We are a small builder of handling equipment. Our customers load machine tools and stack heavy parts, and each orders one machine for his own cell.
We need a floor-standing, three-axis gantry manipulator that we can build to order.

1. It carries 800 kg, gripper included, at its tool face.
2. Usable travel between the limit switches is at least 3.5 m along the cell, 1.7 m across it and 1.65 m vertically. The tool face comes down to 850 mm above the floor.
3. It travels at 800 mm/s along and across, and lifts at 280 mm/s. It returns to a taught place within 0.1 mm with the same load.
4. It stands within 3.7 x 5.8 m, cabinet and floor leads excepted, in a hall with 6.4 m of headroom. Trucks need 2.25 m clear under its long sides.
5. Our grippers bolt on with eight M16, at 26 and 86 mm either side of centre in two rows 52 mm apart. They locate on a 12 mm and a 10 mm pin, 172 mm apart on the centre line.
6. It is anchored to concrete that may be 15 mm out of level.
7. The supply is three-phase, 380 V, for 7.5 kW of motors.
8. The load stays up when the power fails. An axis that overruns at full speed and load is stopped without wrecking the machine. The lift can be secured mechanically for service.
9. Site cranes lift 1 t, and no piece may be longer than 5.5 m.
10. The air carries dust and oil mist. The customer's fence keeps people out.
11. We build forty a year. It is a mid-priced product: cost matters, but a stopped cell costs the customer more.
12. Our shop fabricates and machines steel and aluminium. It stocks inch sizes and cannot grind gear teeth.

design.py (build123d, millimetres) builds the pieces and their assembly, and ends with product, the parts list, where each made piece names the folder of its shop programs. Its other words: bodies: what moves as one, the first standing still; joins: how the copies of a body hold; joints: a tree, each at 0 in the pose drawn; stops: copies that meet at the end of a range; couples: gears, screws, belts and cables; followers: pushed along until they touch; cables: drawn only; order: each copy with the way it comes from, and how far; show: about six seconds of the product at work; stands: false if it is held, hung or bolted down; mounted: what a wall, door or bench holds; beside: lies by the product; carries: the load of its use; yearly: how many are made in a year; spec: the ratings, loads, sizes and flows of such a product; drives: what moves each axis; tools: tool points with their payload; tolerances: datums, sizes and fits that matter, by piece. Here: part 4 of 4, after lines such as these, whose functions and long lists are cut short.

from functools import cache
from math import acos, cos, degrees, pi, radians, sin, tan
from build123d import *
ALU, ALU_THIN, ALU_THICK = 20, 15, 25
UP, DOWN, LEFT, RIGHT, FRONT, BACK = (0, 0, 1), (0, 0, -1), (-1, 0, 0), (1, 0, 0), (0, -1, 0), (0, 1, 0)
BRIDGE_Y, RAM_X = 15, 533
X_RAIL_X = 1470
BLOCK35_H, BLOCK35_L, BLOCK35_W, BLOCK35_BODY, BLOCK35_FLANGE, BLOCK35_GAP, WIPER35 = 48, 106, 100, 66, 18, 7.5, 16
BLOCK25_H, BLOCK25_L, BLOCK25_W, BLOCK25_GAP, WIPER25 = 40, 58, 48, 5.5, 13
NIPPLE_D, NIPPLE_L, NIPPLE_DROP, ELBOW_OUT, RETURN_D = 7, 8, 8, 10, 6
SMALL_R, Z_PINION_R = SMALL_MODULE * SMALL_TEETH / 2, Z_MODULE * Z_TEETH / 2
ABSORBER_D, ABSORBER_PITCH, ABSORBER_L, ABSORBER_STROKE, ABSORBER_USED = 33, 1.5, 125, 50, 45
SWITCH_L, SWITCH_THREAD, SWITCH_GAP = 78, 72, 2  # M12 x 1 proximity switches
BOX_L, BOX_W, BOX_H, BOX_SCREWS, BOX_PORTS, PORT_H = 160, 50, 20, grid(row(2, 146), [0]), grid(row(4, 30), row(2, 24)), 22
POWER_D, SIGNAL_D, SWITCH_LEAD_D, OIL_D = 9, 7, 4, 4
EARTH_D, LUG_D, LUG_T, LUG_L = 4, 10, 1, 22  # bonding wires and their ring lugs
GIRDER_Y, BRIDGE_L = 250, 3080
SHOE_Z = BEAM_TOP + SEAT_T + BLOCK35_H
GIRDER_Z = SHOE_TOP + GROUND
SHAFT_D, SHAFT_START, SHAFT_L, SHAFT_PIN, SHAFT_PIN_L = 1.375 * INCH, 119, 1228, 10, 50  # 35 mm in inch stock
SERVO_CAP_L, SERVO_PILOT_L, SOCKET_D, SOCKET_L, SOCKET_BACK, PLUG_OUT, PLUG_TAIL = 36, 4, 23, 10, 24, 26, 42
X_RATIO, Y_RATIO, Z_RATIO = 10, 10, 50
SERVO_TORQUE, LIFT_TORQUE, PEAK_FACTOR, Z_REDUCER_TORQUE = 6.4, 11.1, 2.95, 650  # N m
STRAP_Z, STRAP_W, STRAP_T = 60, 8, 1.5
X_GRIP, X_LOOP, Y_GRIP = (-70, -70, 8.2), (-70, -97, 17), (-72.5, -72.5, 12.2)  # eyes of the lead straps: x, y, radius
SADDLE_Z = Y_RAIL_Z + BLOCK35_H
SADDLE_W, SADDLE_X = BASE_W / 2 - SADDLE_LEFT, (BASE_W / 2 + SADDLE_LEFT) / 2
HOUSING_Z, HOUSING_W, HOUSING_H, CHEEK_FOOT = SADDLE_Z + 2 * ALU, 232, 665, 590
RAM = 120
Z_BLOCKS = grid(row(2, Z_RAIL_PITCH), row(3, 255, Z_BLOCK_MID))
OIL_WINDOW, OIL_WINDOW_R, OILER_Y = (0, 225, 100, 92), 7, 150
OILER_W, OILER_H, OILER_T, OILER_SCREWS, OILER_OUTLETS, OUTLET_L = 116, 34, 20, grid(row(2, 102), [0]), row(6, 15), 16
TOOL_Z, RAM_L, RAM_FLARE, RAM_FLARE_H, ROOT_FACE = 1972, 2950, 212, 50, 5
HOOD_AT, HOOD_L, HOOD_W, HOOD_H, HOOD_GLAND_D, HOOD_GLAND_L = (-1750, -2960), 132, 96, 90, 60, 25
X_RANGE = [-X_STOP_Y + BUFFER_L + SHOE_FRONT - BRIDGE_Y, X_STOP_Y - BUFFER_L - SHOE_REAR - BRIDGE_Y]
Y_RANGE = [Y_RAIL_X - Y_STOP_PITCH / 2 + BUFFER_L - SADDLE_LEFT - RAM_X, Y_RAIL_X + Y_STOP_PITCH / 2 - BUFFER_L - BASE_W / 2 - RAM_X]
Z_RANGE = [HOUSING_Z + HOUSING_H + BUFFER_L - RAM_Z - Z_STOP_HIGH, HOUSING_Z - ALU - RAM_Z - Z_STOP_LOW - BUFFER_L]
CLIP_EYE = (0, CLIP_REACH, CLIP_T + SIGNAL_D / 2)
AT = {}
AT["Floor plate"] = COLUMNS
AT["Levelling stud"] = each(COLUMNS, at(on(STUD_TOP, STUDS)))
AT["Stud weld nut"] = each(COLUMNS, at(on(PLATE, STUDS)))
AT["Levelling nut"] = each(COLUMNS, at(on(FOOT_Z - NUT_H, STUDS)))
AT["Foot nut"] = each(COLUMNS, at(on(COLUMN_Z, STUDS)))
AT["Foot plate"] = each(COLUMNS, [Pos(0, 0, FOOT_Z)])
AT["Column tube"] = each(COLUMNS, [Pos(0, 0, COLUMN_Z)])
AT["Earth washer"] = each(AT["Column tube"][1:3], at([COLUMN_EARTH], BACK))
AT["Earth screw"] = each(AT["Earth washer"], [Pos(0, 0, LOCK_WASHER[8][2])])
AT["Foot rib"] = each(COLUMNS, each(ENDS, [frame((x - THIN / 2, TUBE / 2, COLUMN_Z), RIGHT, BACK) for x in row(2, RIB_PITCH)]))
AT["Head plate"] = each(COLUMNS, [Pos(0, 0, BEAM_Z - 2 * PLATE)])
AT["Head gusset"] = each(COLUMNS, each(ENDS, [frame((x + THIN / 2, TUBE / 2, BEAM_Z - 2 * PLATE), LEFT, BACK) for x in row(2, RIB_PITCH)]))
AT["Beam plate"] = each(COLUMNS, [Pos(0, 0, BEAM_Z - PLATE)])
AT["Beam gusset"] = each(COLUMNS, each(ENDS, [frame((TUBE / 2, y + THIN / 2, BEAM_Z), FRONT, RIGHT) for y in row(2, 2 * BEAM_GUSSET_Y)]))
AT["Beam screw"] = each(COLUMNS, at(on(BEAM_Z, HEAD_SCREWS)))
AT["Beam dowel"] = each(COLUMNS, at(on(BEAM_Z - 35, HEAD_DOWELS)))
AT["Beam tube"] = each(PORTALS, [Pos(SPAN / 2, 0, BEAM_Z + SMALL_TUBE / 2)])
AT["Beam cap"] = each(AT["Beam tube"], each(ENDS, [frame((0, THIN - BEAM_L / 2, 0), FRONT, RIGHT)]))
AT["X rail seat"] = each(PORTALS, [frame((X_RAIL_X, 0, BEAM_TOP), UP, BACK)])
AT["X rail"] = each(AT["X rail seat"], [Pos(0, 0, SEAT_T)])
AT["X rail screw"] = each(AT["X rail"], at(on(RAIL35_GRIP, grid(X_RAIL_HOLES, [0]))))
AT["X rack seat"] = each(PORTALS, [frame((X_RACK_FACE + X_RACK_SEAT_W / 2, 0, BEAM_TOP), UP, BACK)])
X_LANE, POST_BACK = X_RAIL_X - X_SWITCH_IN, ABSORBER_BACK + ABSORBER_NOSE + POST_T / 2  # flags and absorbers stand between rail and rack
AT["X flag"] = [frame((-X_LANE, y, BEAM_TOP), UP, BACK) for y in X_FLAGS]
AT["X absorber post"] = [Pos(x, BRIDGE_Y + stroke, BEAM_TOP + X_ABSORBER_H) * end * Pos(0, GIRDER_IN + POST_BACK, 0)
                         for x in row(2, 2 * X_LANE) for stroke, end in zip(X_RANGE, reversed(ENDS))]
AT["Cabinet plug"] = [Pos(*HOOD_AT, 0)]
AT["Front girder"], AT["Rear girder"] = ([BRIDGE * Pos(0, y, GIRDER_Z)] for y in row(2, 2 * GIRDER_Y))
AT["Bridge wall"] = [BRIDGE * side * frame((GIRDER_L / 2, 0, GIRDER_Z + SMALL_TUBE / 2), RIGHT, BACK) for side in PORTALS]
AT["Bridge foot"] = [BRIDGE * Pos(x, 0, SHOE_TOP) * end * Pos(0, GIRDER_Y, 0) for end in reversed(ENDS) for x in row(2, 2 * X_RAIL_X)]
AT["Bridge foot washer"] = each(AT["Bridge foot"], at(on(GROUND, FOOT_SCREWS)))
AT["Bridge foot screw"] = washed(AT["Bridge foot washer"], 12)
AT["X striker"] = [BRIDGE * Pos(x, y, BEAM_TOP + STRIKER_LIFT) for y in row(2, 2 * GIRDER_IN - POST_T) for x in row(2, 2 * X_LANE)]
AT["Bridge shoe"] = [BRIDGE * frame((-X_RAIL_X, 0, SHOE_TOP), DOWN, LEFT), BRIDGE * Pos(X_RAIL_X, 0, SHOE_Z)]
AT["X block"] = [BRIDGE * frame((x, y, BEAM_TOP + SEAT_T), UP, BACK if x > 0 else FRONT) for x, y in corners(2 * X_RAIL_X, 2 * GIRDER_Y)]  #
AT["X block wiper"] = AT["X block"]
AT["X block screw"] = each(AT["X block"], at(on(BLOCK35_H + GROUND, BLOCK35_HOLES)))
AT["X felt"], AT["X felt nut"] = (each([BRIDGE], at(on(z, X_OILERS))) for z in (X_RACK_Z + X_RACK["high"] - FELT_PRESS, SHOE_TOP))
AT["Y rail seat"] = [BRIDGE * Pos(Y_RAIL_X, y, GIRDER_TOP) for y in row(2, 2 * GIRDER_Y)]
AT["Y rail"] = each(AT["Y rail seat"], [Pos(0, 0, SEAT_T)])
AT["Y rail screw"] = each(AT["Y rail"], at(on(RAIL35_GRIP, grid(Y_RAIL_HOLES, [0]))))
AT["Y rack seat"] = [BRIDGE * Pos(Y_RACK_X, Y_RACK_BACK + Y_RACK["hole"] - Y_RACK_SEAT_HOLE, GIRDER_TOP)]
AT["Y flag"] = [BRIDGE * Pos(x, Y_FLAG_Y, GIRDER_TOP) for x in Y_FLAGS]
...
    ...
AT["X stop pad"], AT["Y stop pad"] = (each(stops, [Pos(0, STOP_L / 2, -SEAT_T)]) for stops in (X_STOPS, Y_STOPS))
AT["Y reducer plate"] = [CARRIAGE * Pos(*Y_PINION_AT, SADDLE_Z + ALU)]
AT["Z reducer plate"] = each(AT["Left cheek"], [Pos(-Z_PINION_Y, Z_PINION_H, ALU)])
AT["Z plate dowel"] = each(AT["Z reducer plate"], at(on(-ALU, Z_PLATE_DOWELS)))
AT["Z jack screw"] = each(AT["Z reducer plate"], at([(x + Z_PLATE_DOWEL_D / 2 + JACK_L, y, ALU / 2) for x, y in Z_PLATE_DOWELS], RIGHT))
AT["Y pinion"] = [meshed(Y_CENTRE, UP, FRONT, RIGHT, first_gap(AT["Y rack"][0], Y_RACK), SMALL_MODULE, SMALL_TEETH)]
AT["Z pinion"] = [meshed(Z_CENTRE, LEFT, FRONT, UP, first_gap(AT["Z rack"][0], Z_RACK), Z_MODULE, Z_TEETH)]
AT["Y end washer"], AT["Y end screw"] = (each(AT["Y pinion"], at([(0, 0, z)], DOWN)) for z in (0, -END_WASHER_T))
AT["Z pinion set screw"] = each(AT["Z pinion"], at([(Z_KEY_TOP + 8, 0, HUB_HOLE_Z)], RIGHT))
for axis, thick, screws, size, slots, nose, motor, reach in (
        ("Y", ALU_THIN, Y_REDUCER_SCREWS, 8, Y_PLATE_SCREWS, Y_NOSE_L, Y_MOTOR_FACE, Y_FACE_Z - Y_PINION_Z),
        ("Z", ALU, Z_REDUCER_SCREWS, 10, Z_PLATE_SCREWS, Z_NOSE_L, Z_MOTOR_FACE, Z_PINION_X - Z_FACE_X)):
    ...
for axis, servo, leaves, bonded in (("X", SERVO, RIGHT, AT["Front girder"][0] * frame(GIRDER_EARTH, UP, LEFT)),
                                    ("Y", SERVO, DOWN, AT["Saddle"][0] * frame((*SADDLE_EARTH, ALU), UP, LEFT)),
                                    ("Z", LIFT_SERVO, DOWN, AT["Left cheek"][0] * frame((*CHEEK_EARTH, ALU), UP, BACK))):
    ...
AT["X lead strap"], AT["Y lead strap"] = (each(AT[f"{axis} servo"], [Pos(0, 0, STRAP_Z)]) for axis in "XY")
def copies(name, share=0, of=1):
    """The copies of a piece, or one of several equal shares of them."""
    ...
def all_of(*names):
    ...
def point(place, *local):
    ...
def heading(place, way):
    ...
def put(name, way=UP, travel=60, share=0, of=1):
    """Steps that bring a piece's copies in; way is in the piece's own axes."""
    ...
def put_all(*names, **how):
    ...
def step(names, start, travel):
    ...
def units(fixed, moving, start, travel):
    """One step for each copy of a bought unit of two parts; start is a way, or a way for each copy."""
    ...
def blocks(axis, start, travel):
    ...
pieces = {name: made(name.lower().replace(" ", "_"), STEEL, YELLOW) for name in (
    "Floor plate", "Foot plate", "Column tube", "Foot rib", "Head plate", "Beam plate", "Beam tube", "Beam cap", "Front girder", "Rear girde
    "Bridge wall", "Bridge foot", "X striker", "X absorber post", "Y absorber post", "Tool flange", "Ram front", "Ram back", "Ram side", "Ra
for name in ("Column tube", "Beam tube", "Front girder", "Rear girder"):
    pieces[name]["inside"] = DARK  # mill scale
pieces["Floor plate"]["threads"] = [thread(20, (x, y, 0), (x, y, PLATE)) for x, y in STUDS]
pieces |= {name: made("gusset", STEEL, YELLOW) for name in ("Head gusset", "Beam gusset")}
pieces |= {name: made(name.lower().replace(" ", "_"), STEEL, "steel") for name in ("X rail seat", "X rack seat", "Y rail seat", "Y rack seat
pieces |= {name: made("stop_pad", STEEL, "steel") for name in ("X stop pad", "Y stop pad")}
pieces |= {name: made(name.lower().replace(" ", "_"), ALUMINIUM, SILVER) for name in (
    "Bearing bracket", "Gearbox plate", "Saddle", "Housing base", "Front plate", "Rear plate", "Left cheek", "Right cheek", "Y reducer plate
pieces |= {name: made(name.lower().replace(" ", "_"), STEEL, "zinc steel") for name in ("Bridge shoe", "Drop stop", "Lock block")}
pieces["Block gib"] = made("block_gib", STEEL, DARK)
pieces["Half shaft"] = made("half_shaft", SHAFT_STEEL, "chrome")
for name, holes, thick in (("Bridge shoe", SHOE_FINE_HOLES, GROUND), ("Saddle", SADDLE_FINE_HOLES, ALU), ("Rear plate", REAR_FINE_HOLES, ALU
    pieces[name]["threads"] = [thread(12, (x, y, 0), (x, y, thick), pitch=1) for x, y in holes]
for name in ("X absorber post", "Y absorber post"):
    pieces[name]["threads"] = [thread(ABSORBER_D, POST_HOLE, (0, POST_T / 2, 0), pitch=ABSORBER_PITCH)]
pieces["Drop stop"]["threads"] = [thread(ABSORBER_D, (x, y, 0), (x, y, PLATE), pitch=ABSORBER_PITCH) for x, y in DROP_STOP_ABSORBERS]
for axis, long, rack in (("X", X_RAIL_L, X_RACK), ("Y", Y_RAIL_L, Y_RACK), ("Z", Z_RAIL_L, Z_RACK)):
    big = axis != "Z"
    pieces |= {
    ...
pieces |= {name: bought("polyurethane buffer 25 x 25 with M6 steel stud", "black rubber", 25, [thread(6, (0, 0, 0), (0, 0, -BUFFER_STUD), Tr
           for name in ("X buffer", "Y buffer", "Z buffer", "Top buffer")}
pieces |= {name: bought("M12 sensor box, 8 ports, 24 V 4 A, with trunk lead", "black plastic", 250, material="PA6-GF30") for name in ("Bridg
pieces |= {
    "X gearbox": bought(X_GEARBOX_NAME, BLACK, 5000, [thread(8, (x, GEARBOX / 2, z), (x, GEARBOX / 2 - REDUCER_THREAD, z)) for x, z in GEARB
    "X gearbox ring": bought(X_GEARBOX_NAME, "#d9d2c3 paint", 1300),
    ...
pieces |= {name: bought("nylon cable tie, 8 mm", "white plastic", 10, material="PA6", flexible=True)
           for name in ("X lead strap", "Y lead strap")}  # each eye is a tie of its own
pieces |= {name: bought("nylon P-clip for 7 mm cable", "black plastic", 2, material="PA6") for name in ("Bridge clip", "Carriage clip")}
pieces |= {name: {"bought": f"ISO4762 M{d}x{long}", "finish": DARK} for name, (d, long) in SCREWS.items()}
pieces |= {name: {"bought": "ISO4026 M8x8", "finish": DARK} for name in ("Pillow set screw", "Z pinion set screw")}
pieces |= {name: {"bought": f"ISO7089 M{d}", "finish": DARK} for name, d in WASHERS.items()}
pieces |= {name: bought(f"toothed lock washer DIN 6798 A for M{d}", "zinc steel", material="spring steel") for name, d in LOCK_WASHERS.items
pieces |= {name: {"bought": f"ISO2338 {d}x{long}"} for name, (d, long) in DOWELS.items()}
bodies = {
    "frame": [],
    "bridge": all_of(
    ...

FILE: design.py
# Each plunger: its link, its place and what strikes it
PLUNGERS = {copy: (link, place, striker) for axis, link, strikers in (
    ("X", "frame", [f"X striker-{k}" for k in (1, 3, 2, 4)]), ("Y", "bridge", 2 * copies("Saddle")), ("Z", "ram", all_of("Left cheek", "Right cheek")))
    for copy, place, striker in zip(copies(f"{axis} plunger"), AT[f"{axis} plunger"], strikers)}
bodies |= {copy.lower(): [copy] for copy in PLUNGERS}


def joined(name, others, how, of=1):
    """Each share of the others to the same share of this piece."""
    return [[a, b, how] for k in range(of) for a in copies(name, k, of) for other in others for b in copies(other, k, of)]


# MAG fillet and butt welds; the seats are stitched, and each weld nut is run on a stud first so that the threads match
joins = (joined("Floor plate", ["Stud weld nut"], "weld", 4) + joined("Column tube", ["Foot plate", "Foot rib", "Head plate", "Head gusset"], "weld", 4)
         + joined("Foot plate", ["Foot rib"], "weld", 4) + joined("Head plate", ["Head gusset"], "weld", 4) + joined("Beam plate", ["Beam gusset"], "weld", 4)
         + joined("Beam tube", ["Beam cap", "Beam plate", "Beam gusset", "X rail seat", "X rack seat", "X stop pad", "X absorber post"], "weld", 2)
         + joined("Front girder", ["Bridge wall", "Y rack seat"], "weld") + joined("Rear girder", ["Bridge wall", "Y absorber post"], "weld")
         + [[girder, copy, "weld"] for k, girder in enumerate(all_of("Front girder", "Rear girder"))
            for name in ("Y rail seat", "Y stop pad", "Bridge foot", "X striker") for copy in copies(name, k, 2)]
         + joined("Ram side", ["Ram front", "Ram back"], "weld") + joined("Ram rack side", ["Ram front", "Ram back"], "weld")
         + [join for end in ("Tool flange", "Ram cap") for join in joined(end, ["Ram front", "Ram back", "Ram side", "Ram rack side"], "weld")]
         # the dowels are m6 in H7, a transition fit set with retaining compound
         + joined("Head plate", ["Beam dowel"], "press", 4) + joined("Saddle", ["Base dowel"], "press")
         + joined("Front plate", ["Cheek dowel"], "press") + joined("Left cheek", ["Z plate dowel"], "press")
         + joined("Half shaft", ["Pinion pin"], "press", 2)
         + [[hub, shaft, "clamp"] for hub, shaft in zip(copies("Coupling hub"), ("Half shaft-1", "X gearbox output-1", "X gearbox output-1", "Half shaft-2"))]
         + [["X gearbox input-1", "X rotor-1", "clamp"], ["Y reducer input-1", "Y rotor-1", "clamp"], ["Z reducer input-1", "Z rotor-1", "clamp"]]
         + [[f"{axis} lead strap-1", f"{axis} servo-1", "tie"] for axis in "XY"])


def hinge(name, link, piece, axis):
    return {"name": name, "type": "hinge", "on": link, "moves": name, "at": point(AT[piece][0], 0, 0, 0), "axis": list(axis)}


joints = [
    {"name": "x travel", "type": "slide", "on": "frame", "moves": "bridge", "at": [X_RAIL_X, BRIDGE_Y, SHOE_Z - BLOCK35_H / 2], "axis": list(BACK), "range": X_RANGE},
    {"name": "y travel", "type": "slide", "on": "bridge", "moves": "carriage", "at": [RAM_X + SADDLE_X, BRIDGE_Y - GIRDER_Y, SADDLE_Z - BLOCK35_H / 2], "axis": list(RIGHT), "range": Y_RANGE},
    {"name": "z lift", "type": "slide", "on": "carriage", "moves": "ram", "at": [RAM_X, BRIDGE_Y - RAM / 2, HOUSING_Z + HOUSING_H / 2], "axis": list(UP), "range": Z_RANGE},
    hinge("cross shaft", "bridge", "X gearbox output", RIGHT), hinge("x rotor", "bridge", "X rotor", UP),
    hinge("y pinion", "carriage", "Y pinion", UP), hinge("y rotor", "carriage", "Y rotor", UP),
    hinge("z pinion", "carriage", "Z pinion", RIGHT), hinge("z rotor", "carriage", "Z rotor", RIGHT),
    *[{"name": copy.lower(), "type": "slide", "on": link, "moves": copy.lower(), "at": point(place, 0, 0, 0), "axis": heading(place, DOWN), "range": [0, ABSORBER_STROKE]}
      for copy, (link, place, _) in PLUNGERS.items()]]
followers = [{"joint": copy.lower(), "between": [copy, striker], "toward": -1} for copy, (_, _, striker) in PLUNGERS.items()]

couples = [
    # the left pinion meshes with its rack in the same way
    {"follows": "cross shaft", "drive": "x travel", "ratio": -degrees(1 / SMALL_R), "between": ["X pinion-2", "X rack-2"]},
    {"follows": "y pinion", "drive": "y travel", "ratio": -degrees(1 / SMALL_R), "between": ["Y pinion-1", "Y rack-1"]},
    {"follows": "z pinion", "drive": "z lift", "ratio": -degrees(1 / Z_PINION_R), "between": ["Z pinion-1", "Z rack-1"]},
    {"follows": "x rotor", "drive": "cross shaft", "ratio": X_RATIO, "between": ["X gearbox input-1", "X gearbox output-1"], "unit": True},
    {"follows": "y rotor", "drive": "y pinion", "ratio": Y_RATIO, "between": ["Y reducer input-1", "Y reducer output-1"], "unit": True},
    {"follows": "z rotor", "drive": "z pinion", "ratio": Z_RATIO, "between": ["Z reducer input-1", "Z reducer output-1"], "unit": True}]


def column_steps(k):
    return [{"put": copies("Foot plate", k, 4)}, *put("Column tube", UP, 60, k, 4), *put("Head plate", UP, 60, k, 4),
            *put_all("Foot rib", "Head gusset", way=RIGHT, share=k, of=4)]


def beam_steps(k):
    return [{"put": copies("Beam tube", k, 2)}, *put("Beam cap", UP, 60, k, 2), *put("Beam plate", DOWN, 60, k, 2), *put("Beam gusset", RIGHT, 60, k, 2),
            *put_all("X rail seat", "X rack seat", "X stop pad", "X absorber post", share=k, of=2)]


def rack_steps(axis):
    return put(f"{axis} rack", BACK) + put(f"{axis} rack screw")


def felt_steps(axis, start, k=0, of=1):
    return [step(copies(f"{axis} felt", k, of) + copies(f"{axis} felt holder", k, of), start, 70), *put(f"{axis} felt nut", UP, 60, k, of)]


def absorber_steps(axis):
    return units(f"{axis} absorber", f"{axis} plunger", [heading(place, DOWN) for place in AT[f"{axis} absorber"]], 140) + put(f"{axis} lock ring", DOWN, 120)


def earth_steps(axis, end):
    return put_all(*[f"{axis} earth {part}" for part in ("lug", "washer", "screw")], travel=20, share=end, of=2)


def servo_steps(axis, start):
    return [step(all_of(f"{axis} servo", f"{axis} rotor"), start, 80), *put(f"{axis} servo screw"), *earth_steps(axis, 0)]


def drive_steps(axis, start):
    parts = all_of(*[f"{axis} reducer{part}" for part in ("", " ring", " adapter", " input", " output")])
    return [{"put": copies(f"{axis} reducer plate")}, step(parts, start, 120), *put(f"{axis} reducer screw"), *put(f"{axis} pinion", DOWN, 80)]


def shaft_steps(k):
    return [{"put": copies("Half shaft", k, 2)},
            *[step(copies("Pillow block", n, 4) + copies("Pillow insert", n, 4), (LEFT, RIGHT)[k], SHAFT_L) for n in ((1, 0), (2, 3))[k]]]


order = [
    *[{"group": f"column {k + 1}", "steps": column_steps(k)} for k in range(4)],
    *[{"group": f"side beam {k + 1}", "steps": beam_steps(k)} for k in range(2)],
    {"put": copies("Floor plate")}, *put_all("Stud weld nut", "Levelling stud", "Levelling nut", travel=140),
    *[step([f"@column {k + 1}"], UP, 120) for k in range(4)], *put("Foot nut"),
    *[step([f"@side beam {k + 1}"], UP, 120) for k in range(2)], *put_all("Beam screw", "Beam dowel", "X rail", "X rail screw", "X flag", "X flag screw"), *rack_steps("X"),
    # The X and Y blocks go on their rails singly, and are tightened from above while they stand on them
    *[{"group": f"shoe {k + 1}", "steps": [{"put": copies("Bridge shoe", k, 2)}, *felt_steps("X", DOWN, k, 2)]} for k in range(2)],
    *blocks("X", BACK, 2800), *[step([f"@shoe {k + 1}"], UP, 60) for k in range(2)], *put_all("X block screw", "Bridge switch box", "Bridge box screw"),
    {"group": "x drive", "steps": [
        {"put": copies("Gearbox plate")}, step(all_of("X gearbox", "X gearbox ring", "X gearbox adapter", "X gearbox input", "X gearbox output"), FRONT, 60),
        *put("X gearbox screw"), *servo_steps("X", UP)]},
    *[{"group": f"half shaft {k + 1}", "steps": shaft_steps(k)} for k in range(2)],
    {"group": "bridge", "steps": [
        {"put": copies("Front girder")}, *put("Bridge wall"), step(copies("Rear girder"), BACK, 160), *put_all("Bridge foot", "X striker", way=DOWN, travel=100),
        *put_all("Y rail seat", "Y rack seat", "Y stop pad", "Y absorber post", travel=100), *put_all("Y rail", "Y rail screw", "Y flag", "Y flag screw"), *rack_steps("Y"),
        step(["@x drive"], FRONT, 60), *put_all("Gearbox plate washer", "Gearbox plate screw", "Bearing bracket", "Bracket screw"),
        *[step(copies("Coupling", k, 2) + copies("Coupling hub", k, 2), start, 60) for k, start in enumerate((LEFT, RIGHT))],
        *[step([f"@half shaft {k + 1}"], start, 60) for k, start in enumerate((LEFT, RIGHT))],
        *put_all("Pillow washer", "Pillow screw", "Pillow set screw", "Bridge clip", "Bridge clip screw")]},
    step(["@bridge"], UP, 200), *put_all("Bridge foot washer", "Bridge foot screw"), *put("X pinion", DOWN, 66), *put("Pinion pin", DOWN),
    *put_all("X stop", "X stop washer", "X stop screw", "X buffer"), *absorber_steps("X"),
    {"group": "saddle", "steps": [{"put": copies("Saddle")}, *felt_steps("Y", DOWN), *put_all("Carriage clip", "Carriage clip screw")]},
    *blocks("Y", RIGHT, 1100), step(["@saddle"], UP, 60), *put_all("Y block screw", "Y stop", "Y stop washer", "Y stop screw", "Y buffer"), *absorber_steps("Y"),
    {"group": "y drive", "steps": drive_steps("Y", UP) + put_all("Y end washer", "Y end screw")},
    step(["@y drive"], UP, 120), *put_all("Y plate washer", "Y plate screw"), *servo_steps("Y", UP),
    {"group": "ram", "steps": [
        {"put": copies("Ram back")}, step(all_of("Ram side", "Ram rack side"), FRONT, 60), *put_all("Ram front", "Ram cap"), *put("Tool flange", DOWN),
        *put_all("Z rail", "Z rail screw", "Z flag", "Z flag screw"), *rack_steps("Z"), *put_all("Z stop", "Z stop washer", "Z stop screw", "Z buffer")]},
    {"group": "z drive", "steps": drive_steps("Z", LEFT) + put("Z pinion set screw", UP, 20)},
    {"group": "rear wall", "steps": [{"put": copies("Rear plate")}, *felt_steps("Z", FRONT), *put("Lock block", DOWN), *put_all("Lock block screw", "Lock nut", "Lock bolt", travel=110)]},
    {"group": "lift", "steps": [
        {"put": copies("Front plate")}, *put_all("Block gib", "Gib screw"), *blocks("Z", BACK, 60),
        *put_all("Z block screw", "Left cheek", "Right cheek", "Cheek dowel", "Z plate dowel"),
        step(["@rear wall"], BACK, 100), *put("Cheek screw"), *put("Housing base", DOWN),
        *put_all("Housing foot screw", "Oil distributor", "Distributor screw", "Top buffer", "Carriage switch box", "Carriage box screw"),
        step(["@ram"], DOWN, 2100), *put_all("Drop stop", "Drop stop screw"), *absorber_steps("Z"),
        step(["@z drive"], LEFT, 120), *put_all("Z plate washer", "Z plate screw", "Z jack screw"), *servo_steps("Z", LEFT)]},
    step(["@lift"], UP, 1100), *put_all("Base dowel", "Base screw"),
    *[each_step for axis in "XYZ" for each_step in earth_steps(axis, 1)], *put_all("Earth washer", "Earth screw", travel=20),
    *put_all(*[f"{axis} {part}" for axis in "XYZ" for part in ("switch", "switch nut", "plug")], travel=80),
    {"put": all_of("X lead strap", "Y lead strap"), "in_place": "tied"}, *put("Cabinet plug")]

# Supply rails, all from the cabinet (380 V, three-phase, 10 kVA), which stands apart and is left out:
#   Each drive has its own breaker, and trips on overload and on the motor's PTC, which the encoder lead carries
#   X servo: drive 1, 380 V, 6 A (18 A peak), orange lead 4 x 2.5 mm2 with earth; encoder 5 V 0.2 A to drive 1, green lead
#   Y servo: drive 2, the same currents and leads
#   Z servo: drive 3 with braking resistor, 380 V, 10 A (30 A peak), orange lead 4 x 2.5 mm2 and 2 x 1 mm2; encoder to drive 3, green lead
#   Z brake: 24 V 1 A on that pair, from the brake output of drive 3 through the safety relay; it holds without power
#   Nine switches (home and both limits of each axis): 24 V 0.2 A from the PLC's supply, through two M12 boxes and their trunks. They are normally closed,
#     so a broken lead stops the axis; the limits go to the drives' own over-travel inputs, home to the PLC
#   Each limit also takes its drive's torque off at once through the safety relay, on two channels, and the lift's limits drop the brake, which must close within 0.1 s.
#     A held key gives the torque back at creep speed, to drive the axis off its limit
#   Stop button on the cabinet: the safety relay ramps the drives down, drops the brake and takes their torque off on two channels
#   Mains loss or a trip: the brake drops, and each drive's dynamic brake shorts its motor through a resistor
#   Earth: each power lead earths its servo, and a green-yellow 4 mm2 wire goes on from there to the girder, the saddle and the left cheek.
#     Each portal has an M8 earth screw for the cabinet's earth bar. Paint and anodising are masked at all these points
# The carriage's leads are gripped on the Y servo and slide through the loop on the X servo; the loops on the floor give the slack for X and Y.
# This is the wiring for commissioning: energy chains, for which beam, bridge, rear plate and drop stop are tapped, and the cell's fence,
# which guards the open racks and shafts and keeps people from under the load, come with the installation.
ORANGE, GREEN, GREY, GREEN_YELLOW = "#e8865a plastic", "#3f9a5a plastic", "#55585a plastic", "#9ab82a plastic"
BRIDGE_LAY = [(-3.5, 0), (4.5, 0), (1, 7.3)]  # where each lead lies in its strand
CARRIAGE_LAY = [(7.5 * cos(2 * pi * k / 5), 7.5 * sin(2 * pi * k / 5)) for k in range(5)]
BRIDGE_STRAND = dict(
    gland=14, drop=[(-80, -600, 1900), (-115, -700, 1200), (-190, -850, 620), (-270, -1000, 180)],
    loops=[(-430, -1340), (-600, -1660), (-700, -1900), (-710, -2250), (-640, -2400), (-500, -2370), (-340, -2400), (-300, -2540), (-430, -2590), (-540, -2660),
           (-500, -2880), (-600, -2980), (-740, -2880), (-680, -2750), (-660, -2640), (-770, -2570), (-910, -2650), (-900, -2790), (-740, -2950), (-800, -3130),
           (-1020, -3170), (-1160, -3020), (-1100, -2850), (-1230, -2800), (-1400, -2920)])
CARRIAGE_STRAND = dict(
    gland=-10, drop=[(-70, -630, 1900), (-95, -720, 1200), (-115, -800, 600), (-135, -930, 170)],
    loops=[(-190, -1100), (-330, -1250), (-620, -1690), (-750, -1900), (-880, -1970), (-950, -1880), (-860, -1790), (-740, -1900), (-720, -2160), (-780, -2530),
           (-690, -2680), (-570, -2800), (-630, -2920), (-800, -2850), (-930, -2750), (-1040, -2880), (-930, -3100), (-680, -3200), (-460, -3080), (-470, -2830),
           (-680, -2690), (-880, -2800), (-870, -3000), (-1000, -3100), (-1300, -3020)])


def lead(d, finish, *stations):
    """A cable through (body, point) or (body, point, heading); a missing heading follows the neighbours."""
    points = [Vector(station[1]) for station in stations]
    ways = [Vector(station[2]) if len(station) > 2 else (points[k] - points[k - 1]).normalized() + (points[k + 1] - points[k]).normalized()
            for k, station in enumerate(stations)]
    return {"d": d, "finish": finish, "through": [[station[0], [round(v, 1) for v in p], [round(v, 3) for v in way.normalized()]]
                                                  for station, p, way in zip(stations, points, ways)]}


def in_eye(axis, eye, lay, above=0):
    return Vector(point(AT[f"{axis} lead strap"][0], eye[0] + lay[0], eye[1] + lay[1], STRAP_W / 2 + above))


def in_clip(link, k, way):
    return link.lower(), point(AT[f"{link} clip"][k], *CLIP_EYE), way


def to_cabinet(strand, lay):
    a, b = lay  # the stretch that hangs and lies free is set down to the frame
    gland = (HOOD_AT[0] + HOOD_L / 2 + HOOD_GLAND_L, HOOD_AT[1] + strand["gland"] + a, HOOD_H / 2 + b)
    return [*[("frame", (x + a, y + b, z)) for x, y, z in strand["drop"]],
            *[("frame", (x + a, y + b, Y_GRIP[2] + b + n)) for n, (x, y) in enumerate(strand["loops"])], ("frame", gland, LEFT)]


def from_x_servo(eye, strand, lay):
    return [("bridge", in_eye("X", eye, lay), DOWN), ("bridge", in_eye("X", eye, lay, -400) + Vector(0, -40, 0)), *to_cabinet(strand, lay)]


def from_plug(axis, k, link):
    place = AT[f"{axis} plug"][k]
    return link, point(place, -PLUG_TAIL, 0, PLUG_OUT), heading(place, LEFT)

def from_carriage(k):
    """Through the grip on the Y servo, over the X servo and down through its loop."""
    a, b = lay = CARRIAGE_LAY[k]
    return [("carriage", in_eye("Y", Y_GRIP, lay), DOWN), ("carriage", in_eye("Y", Y_GRIP, (a - 40, b - 40), -45)),
            ("bridge", in_eye("X", X_LOOP, (a + 35, b + 20), 135)), ("bridge", in_eye("X", X_LOOP, lay, 80), DOWN), *from_x_servo(X_LOOP, CARRIAGE_STRAND, lay)]


def above_y_grip(k):
    a, b = CARRIAGE_LAY[k]
    return "carriage", in_eye("Y", Y_GRIP, (a - 25, b + 10), 80)


def port(box, k):
    return Vector(point(AT[box][0], *BOX_PORTS[k], BOX_H + PORT_H))


def switch_end(axis, k):
    return Vector(point(AT[f"{axis} switch"][k], 0, 0, SWITCH_L))


def earth_wire(axis, link, *between):
    (start, out), (end, back) = ((point(lug, LUG_L, 0, LUG_T + EARTH_D / 2), heading(lug, way)) for lug, way in zip(AT[f"{axis} earth lug"], (RIGHT, LEFT)))
    return lead(EARTH_D, GREEN_YELLOW, (link, start, out), *[(link, Vector(end) + Vector(p)) for p in between], (link, end, back))


def oil_line(k):
    """From outlet k through the window to a block: the outer pair down, the next up, the inner pair between the blocks to the top."""
    (x, y), plate = Z_BLOCKS[(0, 1, 2, 5, 4, 3)[k]], AT["Front plate"][0]
    way, start, outlet = 1 if k in (0, 5) else -1, OILER_Y + OILER_H / 2 + OUTLET_L, OILER_OUTLETS[k]
    end = y + way * (BLOCK25_L / 2 + WIPER25 + NIPPLE_L)
    stations = [((outlet, start, ALU + OILER_T / 2), UP)]
    if way > 0:
        stations += [((outlet, start + 35, ALU + OILER_T / 2), UP), ((outlet, start + 54, ALU / 2 + 1), BACK), ((outlet, start + 35, -NIPPLE_DROP), DOWN)]
    elif k in (2, 3):
        stations += [((outlet, start + 80, -NIPPLE_DROP), UP), ((outlet, end - 90, -NIPPLE_DROP), UP)]
    return lead(OIL_D, "copper", *[("carriage", point(plate, *p), to) for p, to in stations], ("carriage", point(plate, x, end, -NIPPLE_DROP), (0, 0, -way)))


cables = [
    lead(POWER_D, ORANGE, from_plug("X", 0, "bridge"), *from_x_servo(X_GRIP, BRIDGE_STRAND, BRIDGE_LAY[0])),
    lead(SIGNAL_D, GREEN, from_plug("X", 1, "bridge"), ("bridge", in_eye("X", X_GRIP, BRIDGE_LAY[1], 65), DOWN), *from_x_servo(X_GRIP, BRIDGE_STRAND, BRIDGE_LAY[1])),
    lead(POWER_D, ORANGE, from_plug("Y", 0, "carriage"), *from_carriage(4)),
    lead(SIGNAL_D, GREEN, from_plug("Y", 1, "carriage"), ("carriage", in_eye("Y", Y_GRIP, CARRIAGE_LAY[0], 65), DOWN), *from_carriage(0)),
    lead(POWER_D, ORANGE, from_plug("Z", 0, "carriage"), above_y_grip(2), *from_carriage(2)),
    lead(SIGNAL_D, GREEN, from_plug("Z", 1, "carriage"), above_y_grip(3), *from_carriage(3)),
    lead(SIGNAL_D, GREEN, ("carriage", port("Carriage switch box", 6), BACK), ("carriage", (RAM_X - 45, BRIDGE_Y + 260, HOUSING_Z + 330)),
         ("carriage", (RAM_X - 70, BRIDGE_Y + 300, HOUSING_Z + 70)), ("carriage", (RAM_X - 170, BRIDGE_Y + 305, HOUSING_Z + 10)),
         ("carriage", (RAM_X - 226, BRIDGE_Y + 205, HOUSING_Z - 5)), in_clip("Carriage", 0, FRONT), ("carriage", (RAM_X - 320, BRIDGE_Y, HOUSING_Z + 40)),
         ("carriage", (RAM_X - 400, BRIDGE_Y - 90, HOUSING_Z + 200)), ("carriage", in_eye("Y", Y_GRIP, (-15, 45), 85)), *from_carriage(1)),
    lead(SIGNAL_D, GREEN, ("bridge", port("Bridge switch box", 1), UP), ("bridge", (-X_LANE, BRIDGE_Y - 100, GIRDER_Z + 110)),
         *[in_clip("Bridge", k, RIGHT) for k in range(4)], ("bridge", (-90, BRIDGE_Y - 162, GIRDER_Z + 30), (1, 0, -3)), ("bridge", (-66, BRIDGE_Y - 185, GIRDER_Z - 15)),
         in_clip("Bridge", 4, FRONT), ("bridge", (-62, BRIDGE_Y - 300, GIRDER_Z - 70)), ("bridge", (-70, BRIDGE_Y - 440, GIRDER_Z - 400)), *to_cabinet(BRIDGE_STRAND, BRIDGE_LAY[2])),
    *[lead(SWITCH_LEAD_D, GREY, ("bridge", switch_end("X", k), UP), ("bridge", (switch_end("X", k) + port("Bridge switch box", n)) / 2 + Vector(0, 0, 50)),
           ("bridge", port("Bridge switch box", n), DOWN)) for k, n in enumerate((0, 2, 6))],
    *[lead(SWITCH_LEAD_D, GREY, ("carriage", switch_end("Y", k), UP), ("carriage", switch_end("Y", k) + Vector(15, 45, 45 - 6 * k)),
           ("carriage", (RAM_X - 130, BRIDGE_Y + 305, HOUSING_Z + 55 - 6 * k), RIGHT), ("carriage", port("Carriage switch box", 2 * k) + Vector(-15, 55 + 10 * k, -60)),
           ("carriage", port("Carriage switch box", 2 * k), FRONT)) for k in range(3)],
    *[lead(SWITCH_LEAD_D, GREY, ("carriage", switch_end("Z", k), BACK), ("carriage", (switch_end("Z", k) + port("Carriage switch box", 5 - 2 * k)) / 2 + Vector(0, 110 - 25 * k, 0)),
           ("carriage", port("Carriage switch box", 5 - 2 * k), FRONT)) for k in range(3)],
    earth_wire("X", "bridge"), earth_wire("Y", "carriage", (-38, -55, 65), (-33, -10, 15)), earth_wire("Z", "carriage", (-100, -10, 40), (-22, 0, 35)),
    *[oil_line(k) for k in range(6)]]


def thrust(torque, radius):
    """Newtons at the rack from N m at the pinion, rounded down."""
    return int(100 * torque / radius) * 10


X_TORQUE, Y_TORQUE, Z_TORQUE = 0.92 * X_RATIO * SERVO_TORQUE, 0.94 * Y_RATIO * SERVO_TORQUE, 0.93 * Z_RATIO * LIFT_TORQUE  # after the gears' losses

product = {
    "name": "Heavy-load gantry manipulator, 800 kg",
    "yearly": 40,
    "pieces": pieces, "bodies": bodies, "joins": joins, "joints": joints, "couples": couples, "followers": followers, "order": order, "cables": cables,
    # These plates are screwed together and squared, drilled and reamed through both for their dowels, parted for anodising and kept as a set
    "tolerances": {"together": [["Front plate", "Left cheek"], ["Front plate", "Right cheek"], ["Saddle", "Housing base"]]},
    "stops": [{"joint": "x travel", "at": X_RANGE[0], "between": ["Bridge shoe-2", "X buffer-3"]},
              {"joint": "x travel", "at": X_RANGE[1], "between": ["Bridge shoe-2", "X buffer-4"]},
              {"joint": "y travel", "at": Y_RANGE[0], "between": ["Saddle-1", "Y buffer-1"]},
              {"joint": "y travel", "at": Y_RANGE[1], "between": ["Saddle-1", "Y buffer-2"]},
              {"joint": "z lift", "at": Z_RANGE[0], "between": ["Drop stop-1", "Top buffer-1"]},
              {"joint": "z lift", "at": Z_RANGE[1], "between": ["Z buffer-1", "Housing base-1"]}],
    # The lift's drive limits its peak to what the reducer bears
    "drives": [{"joint": "x travel", "by": ["X servo-1", "X rotor-1"], "rated": thrust(X_TORQUE, SMALL_R), "peak": thrust(PEAK_FACTOR * X_TORQUE, SMALL_R), "speed": 800},
               {"joint": "y travel", "by": ["Y servo-1", "Y rotor-1"], "rated": thrust(Y_TORQUE, SMALL_R), "peak": thrust(PEAK_FACTOR * Y_TORQUE, SMALL_R), "speed": 800},
               {"joint": "z lift", "by": ["Z servo-1", "Z rotor-1"], "rated": thrust(Z_TORQUE, Z_PINION_R), "peak": thrust(Z_REDUCER_TORQUE, Z_PINION_R), "speed": 280, "brake": True}],
    "tools": [{"on": "Tool flange-1", "at": [RAM_X, BRIDGE_Y, TOOL_Z], "payload_kg": 800}],
    "carries": [{"on": ["Tool flange-1"], "newtons": 7850}],
    "stands": False, "mounted": copies("Floor plate"), "beside": ["Cabinet plug-1"],  # anchored to the floor on site
    "spec": {"grams": 2700000, "volts": 380, "watts": 7500},
    "show": [{"move": {"x travel": -1300, "y travel": -1250}, "seconds": 1.8}, {"move": {"z lift": -1200}, "seconds": 1.2},
             {"move": {"z lift": 300}, "seconds": 1.3}, {"move": {"x travel": 1300, "y travel": 350}, "seconds": 2.4},
             {"move": {"z lift": -1000}, "seconds": 1.1}, {"move": {"x travel": 0, "y travel": 0, "z lift": 0}, "seconds": 1.5}]}
